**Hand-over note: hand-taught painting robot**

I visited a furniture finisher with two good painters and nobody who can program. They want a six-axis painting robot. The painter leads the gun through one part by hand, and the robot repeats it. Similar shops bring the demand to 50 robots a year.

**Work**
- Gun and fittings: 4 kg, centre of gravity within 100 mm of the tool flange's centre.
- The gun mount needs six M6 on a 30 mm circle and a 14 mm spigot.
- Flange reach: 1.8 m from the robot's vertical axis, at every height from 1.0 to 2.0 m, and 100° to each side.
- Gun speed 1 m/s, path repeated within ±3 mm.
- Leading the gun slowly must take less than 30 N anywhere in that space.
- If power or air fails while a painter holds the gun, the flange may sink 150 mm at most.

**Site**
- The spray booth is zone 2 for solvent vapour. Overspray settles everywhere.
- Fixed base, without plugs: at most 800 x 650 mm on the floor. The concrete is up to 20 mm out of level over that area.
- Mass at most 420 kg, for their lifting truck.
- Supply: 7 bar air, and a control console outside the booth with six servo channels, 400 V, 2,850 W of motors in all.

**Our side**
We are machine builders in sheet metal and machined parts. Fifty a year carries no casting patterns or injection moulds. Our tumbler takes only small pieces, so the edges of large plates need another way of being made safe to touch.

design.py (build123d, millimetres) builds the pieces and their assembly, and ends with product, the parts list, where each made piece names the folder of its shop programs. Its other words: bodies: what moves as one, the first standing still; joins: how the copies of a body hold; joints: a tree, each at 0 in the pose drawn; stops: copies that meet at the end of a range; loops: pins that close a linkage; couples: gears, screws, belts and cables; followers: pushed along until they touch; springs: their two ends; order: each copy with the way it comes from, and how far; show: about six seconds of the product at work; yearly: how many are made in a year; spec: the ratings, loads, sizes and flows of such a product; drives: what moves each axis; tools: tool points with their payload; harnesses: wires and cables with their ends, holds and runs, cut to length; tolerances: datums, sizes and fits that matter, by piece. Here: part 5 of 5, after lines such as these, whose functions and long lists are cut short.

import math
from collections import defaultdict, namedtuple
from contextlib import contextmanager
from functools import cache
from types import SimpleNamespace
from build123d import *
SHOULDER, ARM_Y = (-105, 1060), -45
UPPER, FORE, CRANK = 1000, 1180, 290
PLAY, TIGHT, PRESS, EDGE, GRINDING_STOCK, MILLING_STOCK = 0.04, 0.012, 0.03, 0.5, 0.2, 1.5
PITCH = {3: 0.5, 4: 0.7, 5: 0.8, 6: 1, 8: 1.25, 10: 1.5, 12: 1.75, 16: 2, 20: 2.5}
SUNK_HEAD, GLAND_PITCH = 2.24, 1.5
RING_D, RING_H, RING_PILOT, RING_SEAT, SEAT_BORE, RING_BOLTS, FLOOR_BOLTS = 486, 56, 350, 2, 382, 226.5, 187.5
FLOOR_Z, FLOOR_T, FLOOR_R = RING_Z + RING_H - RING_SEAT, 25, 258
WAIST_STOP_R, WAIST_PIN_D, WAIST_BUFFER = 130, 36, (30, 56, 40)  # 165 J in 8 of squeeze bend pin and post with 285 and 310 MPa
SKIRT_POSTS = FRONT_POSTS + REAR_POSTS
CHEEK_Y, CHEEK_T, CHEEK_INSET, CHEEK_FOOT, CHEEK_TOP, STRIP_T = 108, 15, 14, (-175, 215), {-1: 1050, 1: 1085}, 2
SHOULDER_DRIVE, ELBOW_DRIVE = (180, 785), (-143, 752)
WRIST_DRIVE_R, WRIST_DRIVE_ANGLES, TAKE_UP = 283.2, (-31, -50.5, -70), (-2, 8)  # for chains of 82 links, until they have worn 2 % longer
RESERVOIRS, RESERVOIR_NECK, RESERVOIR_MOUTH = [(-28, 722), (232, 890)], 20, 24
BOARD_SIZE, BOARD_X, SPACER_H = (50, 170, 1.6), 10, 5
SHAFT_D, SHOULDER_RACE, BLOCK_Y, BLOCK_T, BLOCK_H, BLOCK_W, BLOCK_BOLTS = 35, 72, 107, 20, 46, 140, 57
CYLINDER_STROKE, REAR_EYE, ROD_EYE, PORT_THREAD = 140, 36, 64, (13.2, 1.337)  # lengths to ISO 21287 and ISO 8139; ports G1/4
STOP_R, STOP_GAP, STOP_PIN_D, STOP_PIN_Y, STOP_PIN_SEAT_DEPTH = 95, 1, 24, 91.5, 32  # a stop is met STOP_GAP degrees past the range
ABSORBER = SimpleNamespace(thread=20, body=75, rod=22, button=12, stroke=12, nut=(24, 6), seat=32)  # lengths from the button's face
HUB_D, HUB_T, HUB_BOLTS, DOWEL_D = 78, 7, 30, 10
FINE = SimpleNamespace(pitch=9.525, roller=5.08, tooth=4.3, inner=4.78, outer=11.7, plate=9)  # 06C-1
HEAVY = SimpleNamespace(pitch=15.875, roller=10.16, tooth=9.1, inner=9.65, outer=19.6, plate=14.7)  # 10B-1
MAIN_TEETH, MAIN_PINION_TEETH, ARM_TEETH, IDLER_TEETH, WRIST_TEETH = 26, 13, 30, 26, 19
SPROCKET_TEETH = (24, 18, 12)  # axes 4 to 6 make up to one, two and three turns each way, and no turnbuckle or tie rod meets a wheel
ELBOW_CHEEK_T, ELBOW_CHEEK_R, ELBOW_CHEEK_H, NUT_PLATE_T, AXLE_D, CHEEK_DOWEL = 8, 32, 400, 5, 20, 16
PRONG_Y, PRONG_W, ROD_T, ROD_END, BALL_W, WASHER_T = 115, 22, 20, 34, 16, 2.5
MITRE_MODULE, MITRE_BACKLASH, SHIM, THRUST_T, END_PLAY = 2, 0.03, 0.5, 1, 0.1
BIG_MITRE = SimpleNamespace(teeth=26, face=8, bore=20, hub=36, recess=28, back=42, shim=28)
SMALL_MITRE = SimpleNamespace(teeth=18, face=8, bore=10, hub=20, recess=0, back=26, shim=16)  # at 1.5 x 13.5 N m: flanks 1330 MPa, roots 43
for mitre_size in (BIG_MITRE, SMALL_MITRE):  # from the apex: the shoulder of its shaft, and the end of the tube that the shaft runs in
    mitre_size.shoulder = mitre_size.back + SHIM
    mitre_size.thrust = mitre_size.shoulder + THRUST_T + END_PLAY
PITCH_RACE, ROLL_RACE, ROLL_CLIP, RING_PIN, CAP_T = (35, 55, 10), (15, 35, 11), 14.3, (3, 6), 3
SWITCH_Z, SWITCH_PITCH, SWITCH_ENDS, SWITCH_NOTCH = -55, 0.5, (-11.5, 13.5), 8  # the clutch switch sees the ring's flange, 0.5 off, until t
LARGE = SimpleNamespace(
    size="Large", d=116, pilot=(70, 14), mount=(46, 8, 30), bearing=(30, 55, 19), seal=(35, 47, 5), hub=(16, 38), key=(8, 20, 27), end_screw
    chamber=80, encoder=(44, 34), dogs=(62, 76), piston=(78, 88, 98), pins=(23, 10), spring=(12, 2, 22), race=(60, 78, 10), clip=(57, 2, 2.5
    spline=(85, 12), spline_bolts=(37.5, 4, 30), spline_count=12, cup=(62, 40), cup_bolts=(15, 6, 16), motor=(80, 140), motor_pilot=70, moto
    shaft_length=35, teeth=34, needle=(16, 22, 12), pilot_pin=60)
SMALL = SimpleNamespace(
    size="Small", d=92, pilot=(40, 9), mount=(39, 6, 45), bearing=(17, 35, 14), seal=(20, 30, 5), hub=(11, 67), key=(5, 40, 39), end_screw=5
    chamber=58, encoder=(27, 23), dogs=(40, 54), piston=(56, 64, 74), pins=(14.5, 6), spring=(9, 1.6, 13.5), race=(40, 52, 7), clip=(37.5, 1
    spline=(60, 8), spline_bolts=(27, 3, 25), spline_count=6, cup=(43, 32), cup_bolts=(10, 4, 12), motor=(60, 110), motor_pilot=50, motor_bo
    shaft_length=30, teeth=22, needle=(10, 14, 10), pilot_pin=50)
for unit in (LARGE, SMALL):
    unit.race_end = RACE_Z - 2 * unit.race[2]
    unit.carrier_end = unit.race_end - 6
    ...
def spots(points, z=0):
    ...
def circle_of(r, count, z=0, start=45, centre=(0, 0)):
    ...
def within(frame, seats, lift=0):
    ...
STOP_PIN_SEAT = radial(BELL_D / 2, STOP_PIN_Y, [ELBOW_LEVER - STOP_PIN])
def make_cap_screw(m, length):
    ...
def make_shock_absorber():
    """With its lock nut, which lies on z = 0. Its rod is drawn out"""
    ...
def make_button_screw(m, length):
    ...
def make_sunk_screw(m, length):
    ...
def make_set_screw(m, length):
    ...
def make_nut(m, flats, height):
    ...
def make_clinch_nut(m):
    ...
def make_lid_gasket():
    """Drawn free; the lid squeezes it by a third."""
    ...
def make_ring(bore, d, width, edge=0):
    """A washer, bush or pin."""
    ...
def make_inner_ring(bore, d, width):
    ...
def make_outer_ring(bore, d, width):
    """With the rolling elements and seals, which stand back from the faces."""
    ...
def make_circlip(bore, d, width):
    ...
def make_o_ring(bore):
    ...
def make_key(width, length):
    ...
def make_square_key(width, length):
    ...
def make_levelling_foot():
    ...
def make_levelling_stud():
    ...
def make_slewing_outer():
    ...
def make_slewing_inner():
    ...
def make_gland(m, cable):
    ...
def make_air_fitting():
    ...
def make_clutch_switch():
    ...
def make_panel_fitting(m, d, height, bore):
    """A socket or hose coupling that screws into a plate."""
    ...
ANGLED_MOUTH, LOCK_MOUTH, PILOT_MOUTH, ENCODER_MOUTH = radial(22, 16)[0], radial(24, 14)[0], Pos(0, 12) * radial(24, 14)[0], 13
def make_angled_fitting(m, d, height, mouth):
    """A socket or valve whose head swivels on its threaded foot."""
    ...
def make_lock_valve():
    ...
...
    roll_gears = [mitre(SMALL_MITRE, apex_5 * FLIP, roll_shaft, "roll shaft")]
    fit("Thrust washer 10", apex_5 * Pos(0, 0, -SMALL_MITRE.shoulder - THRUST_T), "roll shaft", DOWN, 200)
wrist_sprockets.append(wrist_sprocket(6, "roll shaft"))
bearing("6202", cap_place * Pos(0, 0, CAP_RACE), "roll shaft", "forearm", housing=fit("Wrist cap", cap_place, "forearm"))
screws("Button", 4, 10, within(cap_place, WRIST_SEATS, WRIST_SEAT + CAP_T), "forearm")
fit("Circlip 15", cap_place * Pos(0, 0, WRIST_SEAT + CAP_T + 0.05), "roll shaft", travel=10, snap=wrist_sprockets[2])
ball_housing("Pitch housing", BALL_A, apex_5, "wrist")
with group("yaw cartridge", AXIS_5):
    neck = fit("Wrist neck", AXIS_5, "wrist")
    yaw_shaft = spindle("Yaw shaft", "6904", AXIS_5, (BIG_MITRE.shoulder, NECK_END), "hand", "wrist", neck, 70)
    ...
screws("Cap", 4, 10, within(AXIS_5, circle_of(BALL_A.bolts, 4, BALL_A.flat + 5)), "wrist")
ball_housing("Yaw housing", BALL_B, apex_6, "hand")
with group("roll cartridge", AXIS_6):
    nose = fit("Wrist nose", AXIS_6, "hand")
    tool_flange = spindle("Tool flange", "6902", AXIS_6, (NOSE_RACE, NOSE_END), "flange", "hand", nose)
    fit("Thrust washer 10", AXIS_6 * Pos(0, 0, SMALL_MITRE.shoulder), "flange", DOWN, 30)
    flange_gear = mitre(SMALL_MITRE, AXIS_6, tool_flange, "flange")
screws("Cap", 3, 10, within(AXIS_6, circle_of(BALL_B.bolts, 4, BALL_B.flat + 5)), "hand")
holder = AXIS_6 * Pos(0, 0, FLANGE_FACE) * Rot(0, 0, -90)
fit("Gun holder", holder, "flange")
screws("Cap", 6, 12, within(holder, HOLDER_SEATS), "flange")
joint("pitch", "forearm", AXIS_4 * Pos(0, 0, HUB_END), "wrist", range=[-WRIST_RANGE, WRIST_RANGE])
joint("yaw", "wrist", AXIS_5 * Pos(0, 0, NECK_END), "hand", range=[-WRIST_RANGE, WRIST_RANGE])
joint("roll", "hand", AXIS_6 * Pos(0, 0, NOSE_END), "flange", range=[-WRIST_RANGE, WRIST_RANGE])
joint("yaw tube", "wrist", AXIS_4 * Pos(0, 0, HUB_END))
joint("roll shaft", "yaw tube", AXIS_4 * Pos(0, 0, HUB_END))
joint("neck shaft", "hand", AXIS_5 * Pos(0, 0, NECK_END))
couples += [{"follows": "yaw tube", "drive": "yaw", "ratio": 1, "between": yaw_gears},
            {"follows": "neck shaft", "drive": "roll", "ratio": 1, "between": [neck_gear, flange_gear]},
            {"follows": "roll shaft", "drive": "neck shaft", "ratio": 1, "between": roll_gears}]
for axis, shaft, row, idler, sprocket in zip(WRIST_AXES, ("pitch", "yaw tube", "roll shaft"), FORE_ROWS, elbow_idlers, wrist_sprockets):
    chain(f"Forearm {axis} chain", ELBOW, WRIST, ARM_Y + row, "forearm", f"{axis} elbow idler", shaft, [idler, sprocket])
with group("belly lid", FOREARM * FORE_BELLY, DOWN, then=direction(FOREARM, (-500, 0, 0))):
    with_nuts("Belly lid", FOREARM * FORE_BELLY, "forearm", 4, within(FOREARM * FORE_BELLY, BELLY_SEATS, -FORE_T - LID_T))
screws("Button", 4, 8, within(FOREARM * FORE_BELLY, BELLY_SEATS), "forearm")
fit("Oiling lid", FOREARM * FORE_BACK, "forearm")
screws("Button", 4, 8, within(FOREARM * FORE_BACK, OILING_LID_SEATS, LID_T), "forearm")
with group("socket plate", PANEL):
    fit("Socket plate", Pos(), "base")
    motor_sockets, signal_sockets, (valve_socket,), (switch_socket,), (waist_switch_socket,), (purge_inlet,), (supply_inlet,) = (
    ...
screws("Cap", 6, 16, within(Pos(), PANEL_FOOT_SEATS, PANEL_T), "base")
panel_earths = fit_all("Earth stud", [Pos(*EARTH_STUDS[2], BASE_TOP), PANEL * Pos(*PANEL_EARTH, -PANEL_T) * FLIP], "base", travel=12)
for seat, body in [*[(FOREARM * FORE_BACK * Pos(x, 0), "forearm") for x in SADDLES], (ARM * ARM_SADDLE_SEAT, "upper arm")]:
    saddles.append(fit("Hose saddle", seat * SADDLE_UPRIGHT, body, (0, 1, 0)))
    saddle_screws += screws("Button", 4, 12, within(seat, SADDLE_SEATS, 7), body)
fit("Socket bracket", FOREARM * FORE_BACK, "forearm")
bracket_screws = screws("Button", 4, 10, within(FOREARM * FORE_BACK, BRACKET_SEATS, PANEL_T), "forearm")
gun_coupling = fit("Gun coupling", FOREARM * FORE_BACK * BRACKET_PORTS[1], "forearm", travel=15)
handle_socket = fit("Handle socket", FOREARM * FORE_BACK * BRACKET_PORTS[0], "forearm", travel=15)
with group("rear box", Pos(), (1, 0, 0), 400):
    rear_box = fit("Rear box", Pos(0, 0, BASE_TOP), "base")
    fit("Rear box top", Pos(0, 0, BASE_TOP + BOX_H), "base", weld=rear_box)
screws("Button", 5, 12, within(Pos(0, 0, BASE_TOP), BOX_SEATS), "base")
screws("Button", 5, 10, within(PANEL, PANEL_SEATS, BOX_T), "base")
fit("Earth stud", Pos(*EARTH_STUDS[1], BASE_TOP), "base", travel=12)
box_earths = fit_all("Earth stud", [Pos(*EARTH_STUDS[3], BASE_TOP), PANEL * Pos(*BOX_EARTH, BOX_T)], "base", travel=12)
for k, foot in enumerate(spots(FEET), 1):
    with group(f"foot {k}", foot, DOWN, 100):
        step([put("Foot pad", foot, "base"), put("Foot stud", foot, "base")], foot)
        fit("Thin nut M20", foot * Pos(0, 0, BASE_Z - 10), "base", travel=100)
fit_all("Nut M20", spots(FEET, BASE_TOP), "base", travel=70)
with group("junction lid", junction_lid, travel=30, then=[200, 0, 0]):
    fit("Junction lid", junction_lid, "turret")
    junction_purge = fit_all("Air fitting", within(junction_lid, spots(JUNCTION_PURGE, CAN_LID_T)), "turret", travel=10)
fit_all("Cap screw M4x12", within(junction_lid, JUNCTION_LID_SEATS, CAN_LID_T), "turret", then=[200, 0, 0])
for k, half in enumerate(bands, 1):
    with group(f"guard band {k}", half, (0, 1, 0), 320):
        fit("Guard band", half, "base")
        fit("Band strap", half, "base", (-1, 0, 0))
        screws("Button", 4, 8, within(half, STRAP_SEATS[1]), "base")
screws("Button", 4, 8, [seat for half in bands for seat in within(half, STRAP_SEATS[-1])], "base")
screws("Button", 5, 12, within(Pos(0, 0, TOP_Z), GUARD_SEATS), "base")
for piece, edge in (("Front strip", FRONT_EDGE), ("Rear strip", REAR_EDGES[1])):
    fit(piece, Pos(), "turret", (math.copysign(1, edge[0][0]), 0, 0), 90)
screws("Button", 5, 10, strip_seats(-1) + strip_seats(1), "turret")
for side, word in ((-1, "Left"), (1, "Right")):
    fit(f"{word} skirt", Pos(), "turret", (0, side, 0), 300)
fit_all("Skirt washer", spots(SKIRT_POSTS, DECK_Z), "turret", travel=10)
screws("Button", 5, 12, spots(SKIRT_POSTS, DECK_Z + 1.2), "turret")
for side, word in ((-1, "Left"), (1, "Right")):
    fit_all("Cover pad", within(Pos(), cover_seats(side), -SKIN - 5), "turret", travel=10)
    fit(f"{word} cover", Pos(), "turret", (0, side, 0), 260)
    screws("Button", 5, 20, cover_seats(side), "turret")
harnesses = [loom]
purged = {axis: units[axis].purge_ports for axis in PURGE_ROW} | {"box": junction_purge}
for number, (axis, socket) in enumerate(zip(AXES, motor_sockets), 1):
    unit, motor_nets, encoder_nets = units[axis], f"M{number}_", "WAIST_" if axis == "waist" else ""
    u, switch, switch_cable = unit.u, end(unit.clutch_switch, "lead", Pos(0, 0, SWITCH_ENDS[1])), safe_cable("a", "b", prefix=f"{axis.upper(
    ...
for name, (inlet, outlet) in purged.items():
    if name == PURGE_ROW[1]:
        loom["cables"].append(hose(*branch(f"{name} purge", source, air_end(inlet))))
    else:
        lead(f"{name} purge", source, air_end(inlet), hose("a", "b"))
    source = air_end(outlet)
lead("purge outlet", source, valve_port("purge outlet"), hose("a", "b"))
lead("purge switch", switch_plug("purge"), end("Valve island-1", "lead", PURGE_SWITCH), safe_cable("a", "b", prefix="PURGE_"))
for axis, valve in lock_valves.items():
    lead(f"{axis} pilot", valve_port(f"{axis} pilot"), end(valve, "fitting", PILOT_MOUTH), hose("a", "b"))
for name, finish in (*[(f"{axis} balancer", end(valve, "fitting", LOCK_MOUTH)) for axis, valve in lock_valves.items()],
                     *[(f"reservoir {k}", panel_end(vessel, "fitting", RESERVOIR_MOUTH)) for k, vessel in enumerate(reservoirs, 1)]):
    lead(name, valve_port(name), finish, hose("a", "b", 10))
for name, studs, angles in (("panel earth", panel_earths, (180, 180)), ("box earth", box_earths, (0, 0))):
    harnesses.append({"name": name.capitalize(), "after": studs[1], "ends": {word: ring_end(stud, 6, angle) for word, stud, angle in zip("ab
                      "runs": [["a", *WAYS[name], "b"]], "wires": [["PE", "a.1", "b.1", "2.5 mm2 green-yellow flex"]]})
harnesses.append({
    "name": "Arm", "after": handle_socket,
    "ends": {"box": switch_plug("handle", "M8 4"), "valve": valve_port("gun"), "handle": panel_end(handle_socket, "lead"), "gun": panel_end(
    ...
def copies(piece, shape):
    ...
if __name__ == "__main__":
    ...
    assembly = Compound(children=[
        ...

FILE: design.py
        *copies("Foot pad", make_levelling_foot()),  # Foot pad
        *copies("Foot stud", make_levelling_stud()),  # Foot stud
        *copies("Slewing ring outer", make_slewing_outer()),  # Slewing ring outer
        *copies("Slewing ring inner", make_slewing_inner()),  # Slewing ring inner
        *copies("Nut M20", make_nut(20, 30, 18)),  # Nut M20
        *copies("Thin nut M20", make_nut(20, 30, 10)),  # Thin nut M20
        *copies("Thin nut M12", make_nut(12, 18, 6)),  # Thin nut M12
        *copies("Washer M12", make_ring(13, 24, WASHER_T)),  # Washer M12
        *copies("Shock absorber", make_shock_absorber()),  # Shock absorber
        *copies("Waist buffer", make_ring(WAIST_BUFFER[0] + 0.3, *WAIST_BUFFER[1:], 1)),  # Waist buffer
        *copies("Hub dowel", make_ring(0, DOWEL_D + PRESS, 20, EDGE)),  # Hub dowel
        *copies("Cheek dowel", make_ring(0, DOWEL_D + PRESS, CHEEK_DOWEL, EDGE)),  # Cheek dowel
        *copies("Ring pin", make_ring(1.8, RING_PIN[0] + 0.08, RING_PIN[1], 0.2)),  # Ring pin
        *copies("Clinch nut M4", make_clinch_nut(4)),  # Clinch nut M4
        *copies("Lid gasket", make_lid_gasket()),  # Lid gasket
        *copies("Sealing washer", make_ring(6.4, 11, 1)),  # Sealing washer
        *copies("Skirt washer", make_ring(5.3, 15, 1.2)),  # Skirt washer
        *copies("Arm gland", make_gland(16, 9)),  # Arm gland
        *copies("Cover pad", make_ring(6, 14, 5)),  # Cover pad
        *copies("Gland M12", make_gland(12, 5)),  # Gland M12
        *copies("Air fitting", make_air_fitting()),  # Air fitting
        *copies("Motor socket", make_panel_fitting(20, 23, 26, 0)),  # Motor socket
        *copies("Socket nut", make_nut(20, 24, 3.5)),  # Socket nut
        *copies("Drive socket", make_angled_fitting(16, 19, 26, ANGLED_MOUTH)),  # Drive socket
        *copies("Encoder socket", make_panel_fitting(12, 10, ENCODER_MOUTH, 0)),  # Encoder socket
        *copies("Signal socket", make_panel_fitting(16, 14, 18, 0)),  # Signal socket
        *copies("Valve socket", make_panel_fitting(16, 14, 18, 0)),  # Valve socket
        *copies("Switch socket", make_panel_fitting(16, 14, 18, 0)),  # Switch socket
        *copies("Waist switch socket", make_panel_fitting(16, 14, 18, 0)),  # Waist switch socket
        *copies("Clutch switch", make_clutch_switch()),  # Clutch switch
        *copies("Switch box", make_switch_box()),  # Switch box
        *copies("Air inlet", make_panel_fitting(12, 13, 18, 4)),  # Air inlet
        *copies("Supply inlet", make_panel_fitting(16, 17, 20, 6)),  # Supply inlet
        *copies("Cable clamp", make_cable_clamp()),  # Cable clamp
        *copies("Cable clip", make_cable_clip()),  # Cable clip
        *copies("Earth stud", make_earth_stud()),  # Earth stud
        *copies("Board spacer", make_board_spacer()),  # Board spacer
        *copies("Valve island", make_valve_island()),  # Valve island
        *copies("Reservoir", make_reservoir()),  # Reservoir
        *copies("Cylinder barrel", make_cylinder_barrel()),  # Cylinder barrel
        *copies("Cylinder rod", make_cylinder_rod()),  # Cylinder rod
        *copies("Lock valve", make_lock_valve()),  # Lock valve
        *copies("Rod end", make_rod_end()),  # Rod end

        *copies("Rod end ball", make_rod_end_ball()),  # Rod end ball
        *copies("Shoulder chain", make_chain(HEAVY, MAIN_TEETH, MAIN_PINION_TEETH, math.dist(SHOULDER, SHOULDER_DRIVE), True)),  # Shoulder chain
        *copies("Elbow chain", make_chain(HEAVY, MAIN_TEETH, MAIN_PINION_TEETH, math.dist(SHOULDER, ELBOW_DRIVE), True)),  # Elbow chain
        *copies("Turret chain", make_chain(FINE, IDLER_TEETH, WRIST_TEETH, WRIST_DRIVE_R)),  # Turret chain
        *copies("Upper arm chain", make_chain(FINE, ARM_TEETH, ARM_TEETH, UPPER, True)),  # Upper arm chain
        *copies("Forearm pitch chain", make_chain(FINE, IDLER_TEETH, SPROCKET_TEETH[0], FORE, True, True)),  # Forearm pitch chain
        *copies("Forearm yaw chain", make_chain(FINE, IDLER_TEETH, SPROCKET_TEETH[1], FORE, True)),  # Forearm yaw chain
        *copies("Forearm roll chain", make_chain(FINE, IDLER_TEETH, SPROCKET_TEETH[2], FORE, True)),  # Forearm roll chain
        *copies("Shim 35x45x2", make_ring(SHAFT_D + 0.1, 45, 2)),  # Shim 35x45x2
        *copies("Thrust washer 20", make_ring(20.1, 32, 1)),  # Thrust washer 20
        *copies("Thrust washer 10", make_ring(10.1, 18, 1)),  # Thrust washer 10
        *copies("Needle bearing HK2010", make_ring(20, 26 + PRESS, 10, 0.3)),  # Needle bearing HK2010
        *copies("Needle bearing HK1612", make_ring(16, 22 + PRESS, 12, 0.3)),  # Needle bearing HK1612
        *copies("Needle bearing HK1010", make_ring(10, 14 + PRESS, 10, 0.3)),  # Needle bearing HK1010
        *copies("Circlip 15", make_circlip(ROLL_CLIP, 19, 1)),  # Circlip 15
        *copies("Mitre shim 20", make_ring(BIG_MITRE.bore + 0.1, BIG_MITRE.shim, SHIM)),  # Mitre shim 20
        *copies("Mitre shim 10", make_ring(SMALL_MITRE.bore + 0.1, SMALL_MITRE.shim, SHIM)),  # Mitre shim 10
        *copies("Mitre gear z26", make_mitre_gear(BIG_MITRE)),  # Mitre gear z26
        *copies("Mitre gear z18", make_mitre_gear(SMALL_MITRE)),  # Mitre gear z18
        *copies("Handle socket", make_panel_fitting(16, 14, 18, 0)),  # Handle socket
        *copies("Gun coupling", make_panel_fitting(12, 13, 18, 4)),  # Gun coupling
        *copies("Bearing 3003 inner", make_inner_ring(*BEARINGS["3003"])),  # Bearing 3003 inner
        *copies("Bearing 3003 outer", make_outer_ring(*BEARINGS["3003"])),  # Bearing 3003 outer
        *copies("Bearing 3006 inner", make_inner_ring(*BEARINGS["3006"])),  # Bearing 3006 inner
        *copies("Bearing 3006 outer", make_outer_ring(*BEARINGS["3006"])),  # Bearing 3006 outer
        *copies("Bearing 6202 inner", make_inner_ring(*BEARINGS["6202"])),  # Bearing 6202 inner
        *copies("Bearing 6202 outer", make_outer_ring(*BEARINGS["6202"])),  # Bearing 6202 outer
        *copies("Bearing 3907 inner", make_inner_ring(*BEARINGS["3907"])),  # Bearing 3907 inner
        *copies("Bearing 3907 outer", make_outer_ring(*BEARINGS["3907"])),  # Bearing 3907 outer
        *copies("Bearing 6808 inner", make_inner_ring(*BEARINGS["6808"])),  # Bearing 6808 inner
        *copies("Bearing 6808 outer", make_outer_ring(*BEARINGS["6808"])),  # Bearing 6808 outer
        *copies("Bearing 6812 inner", make_inner_ring(*BEARINGS["6812"])),  # Bearing 6812 inner
        *copies("Bearing 6812 outer", make_outer_ring(*BEARINGS["6812"])),  # Bearing 6812 outer
        *copies("Bearing 6902 inner", make_inner_ring(*BEARINGS["6902"])),  # Bearing 6902 inner
        *copies("Bearing 6902 outer", make_outer_ring(*BEARINGS["6902"])),  # Bearing 6902 outer
        *copies("Bearing 6904 inner", make_inner_ring(*BEARINGS["6904"])),  # Bearing 6904 inner
        *copies("Bearing 6904 outer", make_outer_ring(*BEARINGS["6904"])),  # Bearing 6904 outer
        *copies("Bearing 4204 inner", make_inner_ring(*BEARINGS["4204"])),  # Bearing 4204 inner
        *copies("Bearing 4204 outer", make_outer_ring(*BEARINGS["4204"])),  # Bearing 4204 outer
        *copies("Bearing 6907 inner", make_inner_ring(*BEARINGS["6907"])),  # Bearing 6907 inner
        *copies("Bearing 6907 outer", make_outer_ring(*BEARINGS["6907"])),  # Bearing 6907 outer
        *copies("Bearing 6207 inner", make_inner_ring(*BEARINGS["6207"])),  # Bearing 6207 inner
        *copies("Bearing 6207 outer", make_outer_ring(*BEARINGS["6207"])),  # Bearing 6207 outer
        *copies("Button screw M4x8", make_button_screw(4, 8)),  # Button screw M4x8
        *copies("Button screw M4x10", make_button_screw(4, 10)),  # Button screw M4x10
        *copies("Button screw M4x12", make_button_screw(4, 12)),  # Button screw M4x12
        *copies("Button screw M5x10", make_button_screw(5, 10)),  # Button screw M5x10
        *copies("Button screw M5x12", make_button_screw(5, 12)),  # Button screw M5x12
        *copies("Button screw M5x20", make_button_screw(5, 20)),  # Button screw M5x20
        *copies("Button screw M5x30", make_button_screw(5, 30)),  # Button screw M5x30
        *copies("Button screw M6x20", make_button_screw(6, 20)),  # Button screw M6x20
        *copies("Button screw M8x30", make_button_screw(8, 30)),  # Button screw M8x30
        *copies("Button screw M8x35", make_button_screw(8, 35)),  # Button screw M8x35
        *copies("Cap screw M3x5", make_cap_screw(3, 5)),  # Cap screw M3x5
        *copies("Cap screw M3x10", make_cap_screw(3, 10)),  # Cap screw M3x10
        *copies("Cap screw M3x16", make_cap_screw(3, 16)),  # Cap screw M3x16
        *copies("Cap screw M3x25", make_cap_screw(3, 25)),  # Cap screw M3x25
        *copies("Cap screw M4x10", make_cap_screw(4, 10)),  # Cap screw M4x10
        *copies("Cap screw M4x12", make_cap_screw(4, 12)),  # Cap screw M4x12
        *copies("Cap screw M4x16", make_cap_screw(4, 16)),  # Cap screw M4x16
        *copies("Cap screw M4x20", make_cap_screw(4, 20)),  # Cap screw M4x20
        *copies("Cap screw M4x30", make_cap_screw(4, 30)),  # Cap screw M4x30
        *copies("Cap screw M5x12", make_cap_screw(5, 12)),  # Cap screw M5x12
        *copies("Cap screw M5x16", make_cap_screw(5, 16)),  # Cap screw M5x16
        *copies("Cap screw M5x20", make_cap_screw(5, 20)),  # Cap screw M5x20
        *copies("Cap screw M6x12", make_cap_screw(6, 12)),  # Cap screw M6x12
        *copies("Cap screw M6x16", make_cap_screw(6, 16)),  # Cap screw M6x16
        *copies("Cap screw M6x25", make_cap_screw(6, 25)),  # Cap screw M6x25
        *copies("Cap screw M6x50", make_cap_screw(6, 50)),  # Cap screw M6x50
        *copies("Cap screw M8x25", make_cap_screw(8, 25)),  # Cap screw M8x25
        *copies("Cap screw M10x25", make_cap_screw(10, 25)),  # Cap screw M10x25
        *copies("Cap screw M10x30", make_cap_screw(10, 30)),  # Cap screw M10x30
        *copies("Cap screw M10x40", make_cap_screw(10, 40)),  # Cap screw M10x40
        *copies("Cap screw M10x60", make_cap_screw(10, 60)),  # Cap screw M10x60
        *copies("Cap screw M12x25", make_cap_screw(12, 25)),  # Cap screw M12x25
        *copies("Cap screw M12x35", make_cap_screw(12, 35)),  # Cap screw M12x35
        *copies("Key 5x40", make_key(5, 40)),  # Key 5x40
        *copies("Key 8x20", make_square_key(8, 20)),  # Key 8x20
        *copies("Key 10x40", make_square_key(10, 40)),  # Key 10x40
        *copies("O-ring 60x2", make_o_ring(60)),  # O-ring 60x2
        *copies("O-ring 70x2", make_o_ring(70)),  # O-ring 70x2
        *copies("O-ring 79x2", make_o_ring(79)),  # O-ring 79x2
        *copies("O-ring 84x2", make_o_ring(84)),  # O-ring 84x2
        *copies("O-ring 94x2", make_o_ring(94)),  # O-ring 94x2
        *copies("O-ring 103x2", make_o_ring(103)),  # O-ring 103x2
        *copies("Set screw M4x4", make_set_screw(4, 4)),  # Set screw M4x4
        *copies("Sunk screw M4x10", make_sunk_screw(4, 10)),  # Sunk screw M4x10
        *copies("Sunk screw M5x12", make_sunk_screw(5, 12)),  # Sunk screw M5x12
        *copies("Sunk screw M5x20", make_sunk_screw(5, 20)),  # Sunk screw M5x20
        *copies("Sunk screw M8x20", make_sunk_screw(8, 20)),  # Sunk screw M8x20
    ])

MILD, S355, C45, ALLOY, STAINLESS, RACE = "mild steel S235", "structural steel S355", "steel C45", "alloy steel 42CrMo4", "stainless steel 303", "bearing steel 100Cr6"
CASE, ALU, HARD_ALU, SHEET = "case-hardening steel 16MnCr5", "aluminium 6061-T6", "aluminium 7075-T6", "aluminium 5052-H32"
BLACK, WHITE, ANODISED, BARE, DARK, ZINC, BRIGHT = "black paint", "white paint", "black anodised aluminium", "aluminium", "blackened steel", "zinc steel", "stainless steel"


def made(material, finish, **more):
    return {"material": material, "finish": finish, **more}


def bought(name, **more):
    return {"bought": name, **more}


def thread(is_male, m, seat, length, pitch=None):
    return {"male": is_male, "d": m, "pitch": pitch or PITCH[m], "from": point(seat), "to": point(seat, (0, 0, -length))}


def male(m, length, top=0, pitch=None):
    return [thread(True, m, Pos(0, 0, top), length, pitch)]


def female(m, seats, depth):
    return [thread(False, m, seat, depth) for seat in seats]


def in_tree_order(items, root, start, end):
    """Joints from the base outward, and couples from each axis back to its motor."""
    return [found for item in items if item[start] == root for found in (item, *in_tree_order(items, item[end], start, end))]


pieces = {
    "Base plate": made(MILD, BLACK),
    "Drum": made(MILD, BLACK),
    "Top plate": made(MILD, BLACK),
    "Gusset": made(MILD, BLACK),
    "Clamp lug": made(MILD, BLACK),
    "Guard band": made(MILD, BLACK),
    "Band strap": made(MILD, BLACK),
    "Rear box": made(MILD, BLACK),
    "Rear box top": made(MILD, BLACK),
    "Socket plate": made(MILD, BLACK),
    "Turret floor": made(MILD, WHITE, threads=female(8, spots(SKIRT_POSTS, FLOOR_T), 14)),
    "Left cheek": made(MILD, WHITE),
    "Right cheek": made(MILD, WHITE),
    "Drive wall": made(MILD, ZINC),
    "Tie bar": made(MILD, ZINC),
    "Lacing bar": made(MILD, ZINC),
    "Wall pillar": made(MILD, ZINC),
    "Balance lever": made(S355, DARK),
    "Elbow lever": made(S355, DARK),
    "Stop block": made(S355, DARK),
    "Nut ring": made(MILD, ZINC),
    "Crank": made(S355, BLACK),
    "Elbow cheek": made(HARD_ALU, BLACK),
    "Saddle cheek": made(HARD_ALU, BLACK),
    "Bearing block": made(C45, DARK),
    "Main pinion": made(C45, DARK),
    "Main sprocket": made(C45, DARK),
    "Double idler": made(C45, DARK),
    "Waist pinion": made(ALLOY, "steel"),
    "Shoulder shaft": made(ALLOY, "steel"),
    "Elbow axle": made(ALLOY, "steel"),
    "Rod pin": made(ALLOY, "steel"),
    "Pitch shaft": made(ALLOY, "steel"),
    "Yaw shaft": made(ALLOY, "steel"),
    "Yaw tube": made(CASE, "steel"),
    "Roll shaft": made(CASE, "steel"),
    "Neck shaft": made(CASE, "steel"),
    "Crank shaft": made(ALLOY, DARK, threads=female(12, within(Pos(), STOP_PIN_SEAT, -STOP_PIN_SEAT_DEPTH), 19)),
    "Stop pin": made(ALLOY, DARK, threads=male(12, 17)),
    "Waist stop pin": made(S355, WHITE),
    "Buffer post": made(S355, BLACK),
    "Balancer stud": made(S355, WHITE),
    "Lever pin": made(S355, DARK),
    "Hatch lid": made(SHEET, WHITE),
    "Chain hood": made(SHEET, WHITE),
    "Nut plate": made(MILD, ZINC),
    "Socket bracket": made(MILD, BLACK),
    "Skirt post": made(ALU, BARE, threads=male(8, 12)),
    "Cover post": made(ALU, BLACK),
    "Port pad": made(ALU, BARE),
    "Large drive head": made(ALU, BARE),
    "Large drive case": made(ALU, BARE),
    "Large motor plate": made(ALU, BARE),
    "Large motor can": made(ALU, BARE),
    "Large can lid": made(ALU, BARE),
    "Large ring piston": made(ALU, BARE),
    "Large output shaft": made(ALLOY, "steel"),
    "Large clutch ring": made(ALLOY, "steel"),
    "Large clutch carrier": made(ALLOY, "steel"),
    "Large clutch spring": made("spring steel", "steel"),
    "Large end washer": made(STAINLESS, BRIGHT),
    "Large seal sleeve": made(RACE, "steel"),
    "Large motor stator": bought("AC servo motor 750 W 2.4 Nm 2.2 A 400 V, 80 flange, with 24 V brake, thermal protector and one-cable feedback", finish=BLACK, grams=2600),
    "Large motor rotor": bought("AC servo motor 750 W 2.4 Nm 2.2 A 400 V, 80 flange, with 24 V brake, thermal protector and one-cable feedback", finish="steel", grams=800, threads=female(5, [Pos(0, 0, LARGE.shaft_length)], 12)),
    "Large 50 to 1 circular spline": bought("strain wave reducer component set, size 25, 50:1", finish="steel", grams=220),
    "Large 50 to 1 flexspline": bought("strain wave reducer component set, size 25, 50:1", finish="steel", grams=100),
    "Large 50 to 1 wave generator": bought("strain wave reducer component set, size 25, 50:1", finish="steel", grams=150),
    "Large 100 to 1 circular spline": bought("strain wave reducer component set, size 25, 100:1", finish="steel", grams=220),
    "Large 100 to 1 flexspline": bought("strain wave reducer component set, size 25, 100:1", finish="steel", grams=100),
    "Large 100 to 1 wave generator": bought("strain wave reducer component set, size 25, 100:1", finish="steel", grams=150),
    "Large encoder stator": bought("absolute multi-turn ring encoder, 17 bit and 4096 turns without battery, RS-485 5 V 0.1 A, Ex ec, bore 30", finish=BARE, grams=55),
    "Large encoder rotor": bought("absolute multi-turn ring encoder, 17 bit and 4096 turns without battery, RS-485 5 V 0.1 A, Ex ec, bore 30", finish="steel", grams=45),
    "Large lip seal": bought("PTFE lip shaft seal 35 x 47 x 5", material="rubber FKM", finish="black rubber"),
    "Large guide pin": bought("hardened and ground guide pin 10 f7 x 35", material=RACE),
    "Large pilot pin": bought("hardened and ground pin 16 f7 x 60, 60 HRC", material=RACE),
    "Large guide bush": bought("plain bearing bush 10 x 12 x 12", material="sintered bronze", finish="bronze"),
    "Circlip 60": bought("spiral retaining ring without lugs (circlip) for a shaft of 60", material="spring steel", flexible=True),
    "Bore circlip 78": bought("spiral retaining ring without lugs (circlip) for a bore of 78", material="spring steel", flexible=True),
    "Small drive head": made(ALU, BARE),
    "Small drive case": made(ALU, BARE),
    "Small motor plate": made(ALU, BARE),
    "Small motor can": made(ALU, BARE),
    "Small can lid": made(ALU, BARE),
    "Small ring piston": made(ALU, BARE),
    "Small output shaft": made(ALLOY, "steel"),
    "Small clutch ring": made(ALLOY, "steel"),
    "Small clutch carrier": made(ALLOY, "steel"),
    "Small clutch spring": made("spring steel", "steel"),
    "Small end washer": made(STAINLESS, BRIGHT),
    "Small seal sleeve": made(RACE, "steel"),
    "Small motor stator": bought("AC servo motor 200 W 0.64 Nm 0.8 A 400 V, 60 flange, with 24 V brake, thermal protector and one-cable feedback", finish=BLACK, grams=1050),
    "Small motor rotor": bought("AC servo motor 200 W 0.64 Nm 0.8 A 400 V, 60 flange, with 24 V brake, thermal protector and one-cable feedback", finish="steel", grams=300, threads=female(5, [Pos(0, 0, SMALL.shaft_length)], 12)),
    "Small 50 to 1 circular spline": bought("strain wave reducer component set, size 17, 50:1", finish="steel", grams=80),
    "Small 50 to 1 flexspline": bought("strain wave reducer component set, size 17, 50:1", finish="steel", grams=40),
    "Small 50 to 1 wave generator": bought("strain wave reducer component set, size 17, 50:1", finish="steel", grams=60),
    "Small encoder stator": bought("absolute multi-turn ring encoder, 17 bit and 4096 turns without battery, RS-485 5 V 0.1 A, Ex ec, bore 17", finish=BARE, grams=30),
    "Small encoder rotor": bought("absolute multi-turn ring encoder, 17 bit and 4096 turns without battery, RS-485 5 V 0.1 A, Ex ec, bore 17", finish="steel", grams=20),
    "Small lip seal": bought("PTFE lip shaft seal 20 x 30 x 5", material="rubber FKM", finish="black rubber"),
    "Small guide pin": bought("hardened and ground guide pin 6 f7 x 35", material=RACE),
    "Small pilot pin": bought("hardened and ground pin 10 f7 x 50, 60 HRC", material=RACE),
    "Small guide bush": bought("plain bearing bush 6 x 8 x 12", material="sintered bronze", finish="bronze"),
    "Circlip 40": bought("spiral retaining ring without lugs (circlip) for a shaft of 40", material="spring steel", flexible=True),
    "Bore circlip 52": bought("spiral retaining ring without lugs (circlip) for a bore of 52", material="spring steel", flexible=True),
    "Pitch pinion": made(C45, DARK),
    "Pitch sprocket": made(C45, DARK),
    "Yaw pinion": made(C45, DARK),
    "Yaw sprocket": made(C45, DARK),
    "Roll pinion": made(C45, DARK),
    "Roll sprocket": made(C45, DARK),
    "Idler spacer": made(ALU, BARE),
    "Long idler spacer": made(ALU, BARE),
    "Crank spacer": made(C45, "steel"),
    "Elbow spacer": made(STAINLESS, BRIGHT),
    "Elbow sleeve": made(ALU, BARE),
    "Junction box": made(ALU, BARE),
    "Junction lid": made(ALU, BARE),
    "Pitch housing": made(ALU, BARE),
    "Yaw housing": made(ALU, BARE),
    "Junction board": made("FR4", "green plastic"),
    "Left cover": made("ABS", WHITE),
    "Left skirt": made("ABS", WHITE),
    "Right cover": made("ABS", WHITE),
    "Right skirt": made("ABS", WHITE),
    "Front strip": made(SHEET, WHITE),
    "Rear strip": made(SHEET, WHITE),
    "Arm foot": made(ALU, BLACK),
    "Arm flange": made(ALU, BLACK),
    "Fork rod": made(ALU, BLACK),
    "Hose saddle": made(ALU, BLACK),
    "Arm tube": made(ALU, BLACK),
    "Elbow flange": made(ALU, ANODISED),
    "Pin boss": made(ALU, ANODISED),
    "Wrist cap": made(ALU, ANODISED),
    "Wrist hub": made(ALU, ANODISED),
    "Wrist nose": made(ALU, ANODISED),
    "Wrist neck": made(ALU, BARE),
    "Front chain cover": made(SHEET, BLACK),
    "Rear chain cover": made(SHEET, BLACK),
    "Forearm side": made(SHEET, BLACK),
    "Forearm hub side": made(SHEET, BLACK),
    "Forearm back": made(SHEET, BLACK),
    "Belly lid": made(SHEET, BLACK),
    "Oiling lid": made(SHEET, BLACK),
    "Tool flange": made("stainless steel 420", BRIGHT),
    "Gun holder": made(SHEET, BARE),
    "Foot pad": bought("bolt-down levelling foot M20, steel pad 100 with two anchor holes", material=MILD, finish=BLACK),
    "Foot stud": bought("bolt-down levelling foot M20, steel pad 100 with two anchor holes", finish=ZINC, grams=470, threads=male(20, 150, 195)),
    "Slewing ring outer": bought("four-point slewing ring bearing 486 x 56 with centring diameters, ground internal gear module 4, 84 teeth", material=ALLOY, grams=15500),
    "Slewing ring inner": bought("four-point slewing ring bearing 486 x 56 with centring diameters, ground internal gear module 4, 84 teeth", material=ALLOY, grams=17500, threads=female(10, circle_of(FLOOR_BOLTS, 12, RING_H, 0), 22)),
    "Nut M20": bought("ISO4032 M20"),
    "Thin nut M20": bought("ISO4035 M20"),
    "Thin nut M12": bought("ISO4035 M12"),
    "Washer M12": bought("ISO7089 M12"),
    "Shock absorber": bought("hydraulic safety shock absorber M20 x 1.5 with lock nut, stroke 12, 120 J an emergency stop", finish=DARK, grams=170, threads=male(ABSORBER.thread, ABSORBER.rod + ABSORBER.body - ABSORBER.seat, pitch=GLAND_PITCH)),
    "Waist buffer": bought("polyurethane buffer 56 x 40, bore 30", finish="black plastic", grams=85),
    "Hub dowel": bought("hardened dowel pin 10 x 20, 0.03 oversize", material=RACE),
    "Cheek dowel": bought("hardened dowel pin 10 x 16, 0.03 oversize", material=RACE, finish=DARK),
    "Ring pin": bought("spring pin ISO 8752 3 x 6", material="spring steel"),
    "Clinch nut M4": bought("CLINCH M4"),
    "Lid gasket": bought("self-adhesive EPDM sponge strip 3 x 3", material="foam", finish="black rubber"),
    "Sealing washer": bought("bonded steel and FKM washer M6", material=MILD, finish=ZINC),
    "Skirt washer": bought("large washer ISO 7093, 5.3 x 15", material=MILD, finish=ZINC),
    "Arm gland": bought("cable gland M16 x 1.5 with a three-hole insert", material="PA6", finish="black plastic", threads=male(16, 6, pitch=GLAND_PITCH)),
    "Cover pad": bought("self-adhesive rubber washer 6 x 14 x 5", material="rubber EPDM", finish="black rubber"),
    "Gland M12": bought("Ex cable gland M12 x 1.5", material="brass C360", finish="nickel", threads=male(12, 6, pitch=GLAND_PITCH)),
    "Air fitting": bought("push-in air fitting M5, hose 4", material="brass C360", finish="nickel", threads=male(5, 4)),
    "Motor socket": bought("M17 hybrid bulkhead feed-through with locking collars, 8 poles, 630 V 9 A, Ex ec", finish="nickel", grams=70, threads=male(20, 10, pitch=GLAND_PITCH)),
    "Socket nut": bought("toothed earthing lock nut M20 x 1.5", material="brass C360", finish="nickel", threads=[thread(False, 20, Pos(0, 0, 3.5), 3.5, GLAND_PITCH)]),
    "Drive socket": bought("M17 angled swivel hybrid socket with a sealing ring, solder cups and a locking collar, 8 poles, 630 V 9 A, Ex ec", finish="nickel", grams=55, threads=male(16, 7, pitch=GLAND_PITCH)),
    "Encoder socket": bought("M8 swivel panel socket with a sealing ring and loose wires, 4 poles, 30 V 2 A, Ex ec", finish="nickel", grams=15, threads=male(12, 10, pitch=GLAND_PITCH)),
    "Signal socket": bought("M12 bulkhead feed-through with locking collars, 5 poles, 30 V 2 A, Ex ec", finish="nickel", grams=25, threads=male(16, 10, pitch=GLAND_PITCH)),
    "Valve socket": bought("M12 bulkhead feed-through with locking collars, 12 poles, 30 V 1.5 A, Ex ec", finish="nickel", grams=25, threads=male(16, 10, pitch=GLAND_PITCH)),
    "Switch socket": bought("M12 bulkhead feed-through with locking collars, 17 poles, for Ex ia circuits", finish="nickel", grams=25, threads=male(16, 10, pitch=GLAND_PITCH)),
    "Waist switch socket": bought("M12 bulkhead feed-through with locking collars, 4 poles, for Ex ia circuits", finish="nickel", grams=25, threads=male(16, 10, pitch=GLAND_PITCH)),
    "Clutch switch": bought("inductive proximity switch M5 x 0.5 with lock nut and lead, NAMUR 8.2 V, range 0.8, Ex ia", finish=BRIGHT, grams=5, threads=male(5, -SWITCH_ENDS[0], pitch=SWITCH_PITCH)),
    "Switch box": bought("passive distribution box for Ex ia circuits, seven M8 ports wired pole by pole to one M12 of 17 poles", finish="blue plastic", grams=160),
    "Air inlet": bought("bulkhead air fitting M12 x 1.5", finish="nickel", grams=20, threads=male(12, 10, pitch=GLAND_PITCH)),
    "Supply inlet": bought("bulkhead air fitting M16 x 1.5, hose 8", finish="nickel", grams=35, threads=male(16, 10, pitch=GLAND_PITCH)),
    "Cable clamp": bought("split cable clamp with a rubber insert, bore 32, screws 45 apart", material="PA6", finish="black plastic"),
    "Cable clip": bought("P-clip for cables, bore 9", material="PA6", finish="black plastic"),
    "Earth stud": bought("earth stud M6 with nut and serrated lock washer", material="brass C360", finish="brass", threads=male(6, 9)),
    "Board spacer": bought("hexagon spacer M3 x 5, male and female", material="brass C360", finish="brass", threads=male(3, 4.5) + female(3, [Pos(0, 0, SPACER_H)], 4)),
    "Valve island": bought("pneumatic valve island 24 V 5 W, ATEX II 3G: two clutch valves in series and a lock pilot valve, each with a spool switch; gun valve; two relieving precision regulators of 800 l/min; "
                           "pressure switches on the supply and both balancer lines; purge outlet with 20 mbar relief valve and a pressure switch for Ex ia on a lead of its own", finish=BARE, grams=1900),
    "Reservoir": bought("air reservoir 0.5 l 16 bar, with a push-in port for hose 10 in its M20 x 1.5 neck", finish=BRIGHT, grams=620, threads=male(RESERVOIR_NECK, CHEEK_T, pitch=GLAND_PITCH)),
    "Cylinder barrel": bought("low-friction compact air cylinder, bore 80, stroke 140, 304 between its swivel eyes when shut, with G1/4 ports and a filter in its idle port", finish=BARE, grams=2700, threads=[thread(False, PORT_THREAD[0], port, 9, PORT_THREAD[1]) for port in CYLINDER_PORTS]),
    "Cylinder rod": bought("low-friction compact air cylinder, bore 80, stroke 140, 304 between its swivel eyes when shut, with G1/4 ports and a filter in its idle port", finish="chrome", grams=950),
    "Lock valve": bought("swivel blocking valve G1/4, hose 10, spring-closed, with a pilot port for hose 4: shuts under 6.2 bar of pilot air", finish="nickel", grams=90, threads=male(PORT_THREAD[0], 7, pitch=PORT_THREAD[1])),
    "Rod end": bought("rod end bearing M12, DIN ISO 12240-4", finish=ZINC, grams=75, threads=[thread(True, 12, Pos(20, 0) * Rot(0, -90, 0), 34)]),
    "Rod end ball": bought("rod end bearing M12, DIN ISO 12240-4", finish="chrome", grams=25),
    "Shoulder chain": bought("roller chain 10B-1 with turnbuckle, 1100 long", finish=DARK, grams=1100),
    "Elbow chain": bought("roller chain 10B-1 with turnbuckle, 930 long", finish=DARK, grams=950),
    "Turret chain": bought("roller chain 06C-1, 11 kN, 82 links with a connecting link", finish=DARK, grams=260),
    "Upper arm chain": bought("roller chain 06C-1, 11 kN, with connecting links and turnbuckle, 2286 long", finish=DARK, grams=780),
    "Forearm pitch chain": bought("roller chain 06C-1, 11 kN, with connecting links, two tie rods 6 x 600 and turnbuckle, 2598 long", finish=DARK, grams=770),
    "Forearm yaw chain": bought("roller chain 06C-1, 11 kN, with connecting links and turnbuckle, 2570 long", finish=DARK, grams=875),
    "Forearm roll chain": bought("roller chain 06C-1, 11 kN, with connecting links and turnbuckle, 2541 long", finish=DARK, grams=865),
    "Shim 35x45x2": bought("shim ring DIN 988 35 x 45 x 2", material="spring steel"),
    "Thrust washer 20": bought("thrust washer 20 x 32 x 1", material="phosphor bronze", finish="bronze"),
    "Thrust washer 10": bought("thrust washer 10 x 18 x 1", material="phosphor bronze", finish="bronze"),
    "Needle bearing HK2010": bought("needle bearing HK2010", material=RACE, grams=12),
    "Needle bearing HK1612": bought("needle bearing HK1612", material=RACE, grams=12),
    "Needle bearing HK1010": bought("needle bearing HK1010", material=RACE, grams=4),
    "Circlip 15": bought("circlip DIN 471 15", material="spring steel", flexible=True),
    "Mitre shim 20": bought("shim ring DIN 988 20 x 28 x 0.5, picked from 0.3 to 0.7", material="spring steel"),
    "Mitre shim 10": bought("shim ring DIN 988 10 x 16 x 0.5, picked from 0.3 to 0.7", material="spring steel"),
    "Mitre gear z26": bought("case-hardened mitre bevel gear, module 2, 26 lapped teeth, hexagon bore 18", material=CASE),
    "Mitre gear z18": bought("case-hardened mitre bevel gear, module 2, 18 lapped teeth, square bore 8", material=CASE),
    "Handle socket": bought("M12 panel socket with a moulded lead, 4 poles, for Ex ia circuits", finish="nickel", grams=25, threads=male(16, 10, pitch=GLAND_PITCH)),
    "Gun coupling": bought("self-sealing air coupling M12 x 1.5, hose 4", finish="nickel", grams=20, threads=male(12, 10, pitch=GLAND_PITCH)),
    "Bearing 3003 inner": bought("double-row angular contact ball bearing 3003, 17 x 35 x 14", material=RACE),
    "Bearing 3003 outer": bought("double-row angular contact ball bearing 3003, 17 x 35 x 14", material=RACE),
    "Bearing 3006 inner": bought("double-row angular contact ball bearing 3006, 30 x 55 x 19", material=RACE),
    "Bearing 3006 outer": bought("double-row angular contact ball bearing 3006, 30 x 55 x 19", material=RACE),
    "Bearing 6202 inner": bought("sealed ball bearing 6202, 15 x 35 x 11", material=RACE),
    "Bearing 6202 outer": bought("sealed ball bearing 6202, 15 x 35 x 11", material=RACE),
    "Bearing 3907 inner": bought("sealed double-row angular contact ball bearing 3907, 35 x 55 x 15", material=RACE),
    "Bearing 3907 outer": bought("sealed double-row angular contact ball bearing 3907, 35 x 55 x 15", material=RACE),
    "Bearing 6808 inner": bought("sealed ball bearing 6808, 40 x 52 x 7", material=RACE),
    "Bearing 6808 outer": bought("sealed ball bearing 6808, 40 x 52 x 7", material=RACE),
    "Bearing 6812 inner": bought("sealed ball bearing 6812, 60 x 78 x 10", material=RACE),
    "Bearing 6812 outer": bought("sealed ball bearing 6812, 60 x 78 x 10", material=RACE),
    "Bearing 6902 inner": bought("BEARING 6902", material=RACE),
    "Bearing 6902 outer": bought("BEARING 6902", material=RACE),
    "Bearing 6904 inner": bought("sealed ball bearing 6904, 20 x 37 x 9", material=RACE),
    "Bearing 6904 outer": bought("sealed ball bearing 6904, 20 x 37 x 9", material=RACE),
    "Bearing 4204 inner": bought("sealed double-row ball bearing 4204, 20 x 47 x 18, C0 12.5 kN", material=RACE),
    "Bearing 4204 outer": bought("sealed double-row ball bearing 4204, 20 x 47 x 18, C0 12.5 kN", material=RACE),
    "Bearing 6907 inner": bought("sealed ball bearing 6907, 35 x 55 x 10", material=RACE),
    "Bearing 6907 outer": bought("sealed ball bearing 6907, 35 x 55 x 10", material=RACE),
    "Bearing 6207 inner": bought("sealed ball bearing 6207, 35 x 72 x 17", material=RACE),
    "Bearing 6207 outer": bought("sealed ball bearing 6207, 35 x 72 x 17", material=RACE),
    "Button screw M4x8": bought("ISO7380 M4x8", finish=ZINC),
    "Button screw M4x10": bought("ISO7380 M4x10", finish=ZINC),
    "Button screw M4x12": bought("ISO7380 M4x12", finish=ZINC),
    "Button screw M5x10": bought("ISO7380 M5x10", finish=ZINC),
    "Button screw M5x12": bought("ISO7380 M5x12", finish=ZINC),
    "Button screw M5x20": bought("ISO7380 M5x20", finish=ZINC),
    "Button screw M5x30": bought("ISO7380 M5x30", finish=ZINC),
    "Button screw M6x20": bought("ISO7380 M6x20", finish=ZINC),
    "Button screw M8x30": bought("ISO7380 M8x30", finish=ZINC),
    "Button screw M8x35": bought("ISO7380 M8x35", finish=ZINC),
    "Cap screw M3x5": bought("ISO4762 M3x5", finish=ZINC),
    "Cap screw M3x10": bought("ISO4762 M3x10", finish=ZINC),
    "Cap screw M3x16": bought("ISO4762 M3x16", finish=ZINC),
    "Cap screw M3x25": bought("ISO4762 M3x25", finish=ZINC),
    "Cap screw M4x10": bought("ISO4762 M4x10", finish=ZINC),
    "Cap screw M4x12": bought("ISO4762 M4x12", finish=ZINC),
    "Cap screw M4x16": bought("ISO4762 M4x16", finish=ZINC),
    "Cap screw M4x20": bought("ISO4762 M4x20", finish=ZINC),
    "Cap screw M4x30": bought("ISO4762 M4x30", finish=ZINC),
    "Cap screw M5x12": bought("ISO4762 M5x12", finish=ZINC),
    "Cap screw M5x16": bought("ISO4762 M5x16", finish=ZINC),
    "Cap screw M5x20": bought("ISO4762 M5x20", finish=ZINC),
    "Cap screw M6x12": bought("ISO4762 M6x12", finish=ZINC),
    "Cap screw M6x16": bought("ISO4762 M6x16", finish=ZINC),
    "Cap screw M6x25": bought("ISO4762 M6x25", finish=ZINC),
    "Cap screw M6x50": bought("ISO4762 M6x50", finish=ZINC),
    "Cap screw M8x25": bought("ISO4762 M8x25", finish=ZINC),
    "Cap screw M10x25": bought("ISO4762 M10x25", finish=ZINC),
    "Cap screw M10x30": bought("ISO4762 M10x30", finish=ZINC),
    "Cap screw M10x40": bought("ISO4762 M10x40", finish=ZINC),
    "Cap screw M10x60": bought("ISO4762 M10x60", finish=ZINC),
    "Cap screw M12x25": bought("ISO4762 M12x25", finish=ZINC),
    "Cap screw M12x35": bought("ISO4762 M12x35", finish=ZINC),
    "Key 5x40": bought("parallel key DIN 6885 A 5 x 5 x 40", material=C45),
    "Key 8x20": bought("parallel key DIN 6885 B 8 x 7 x 20", material=C45),
    "Key 10x40": bought("parallel key DIN 6885 B 10 x 8 x 40", material=C45),
    "O-ring 60x2": bought("ORING 60x2", material="rubber FKM"),
    "O-ring 70x2": bought("ORING 70x2", material="rubber FKM"),
    "O-ring 79x2": bought("ORING 79x2", material="rubber FKM"),
    "O-ring 84x2": bought("ORING 84x2", material="rubber FKM"),
    "O-ring 94x2": bought("ORING 94x2", material="rubber FKM"),
    "O-ring 103x2": bought("ORING 103x2", material="rubber FKM"),
    "Set screw M4x4": bought("ISO4026 M4x4", finish=ZINC),
    "Sunk screw M4x10": bought("ISO10642 M4x10", finish=ZINC),
    "Sunk screw M5x12": bought("ISO10642 M5x12", finish=ZINC),
    "Sunk screw M5x20": bought("ISO10642 M5x20", finish=ZINC),
    "Sunk screw M8x20": bought("ISO10642 M8x20", finish=ZINC),
}
for name, piece in pieces.items():
    if "bought" not in piece:
        piece["folder"] = name.lower().replace(" ", "_")

product = {
    "name": "LeBot MV A6 hand-taught painting robot",
    "yearly": 50,
    "pieces": pieces,
    "bodies": bodies,
    "joins": joins,
    "joints": in_tree_order(joints, "base", "on", "moves"),
    "stops": stops,
    "loops": loops,
    "couples": [couple for axis in (*AXES, "crank") for couple in in_tree_order(couples, axis, "drive", "follows")],
    "followers": followers,
    "springs": springs,
    "drives": sorted(drives, key=lambda drive: AXES.index(drive["joint"])),
    "tools": [{"on": tool_flange, "at": point(holder), "payload_kg": 4}],
    # Dowelled pieces are screwed up in a dry build, drilled and reamed as one, and marked as a set before they are coated
    "tolerances": {"together": [["Shoulder shaft", "Arm foot"], ["Arm tube", "Nut plate"],
                                *[[cheek, under] for cheek in ("Saddle cheek", "Elbow cheek") for under in ("Arm tube", "Nut plate")]]},
    "order": benches[0],
    "harnesses": harnesses,
    "show": [
        {"move": {"waist": -35, "shoulder": -25, "elbow": 20, "pitch": 45}, "seconds": 1.2},
        {"move": {"waist": 35, "yaw": 30}, "seconds": 1.2},
        {"move": {"shoulder": -35, "elbow": 10, "pitch": 65, "roll": 180}, "seconds": 0.8},
        {"move": {"waist": -35, "yaw": -30}, "seconds": 1.2},
        {"move": {"shoulder": -15, "elbow": 35, "pitch": 25, "roll": -180}, "seconds": 1},
        {"move": dict.fromkeys(AXES, 0), "seconds": 1},
    ],
    "spec": {"grams": 380000, "volts": 400, "watts": 2850, "mates": [[tool_flange, "PCD 30"]],
             "flows": [{"of": "air", "bar": 0.2, "in": point(place_of[inlet], (0, 0, 2)), "out": point(place_of[outlet], (0, 0, 2)), "bore": 2} for inlet, outlet in purged.values()]},
}
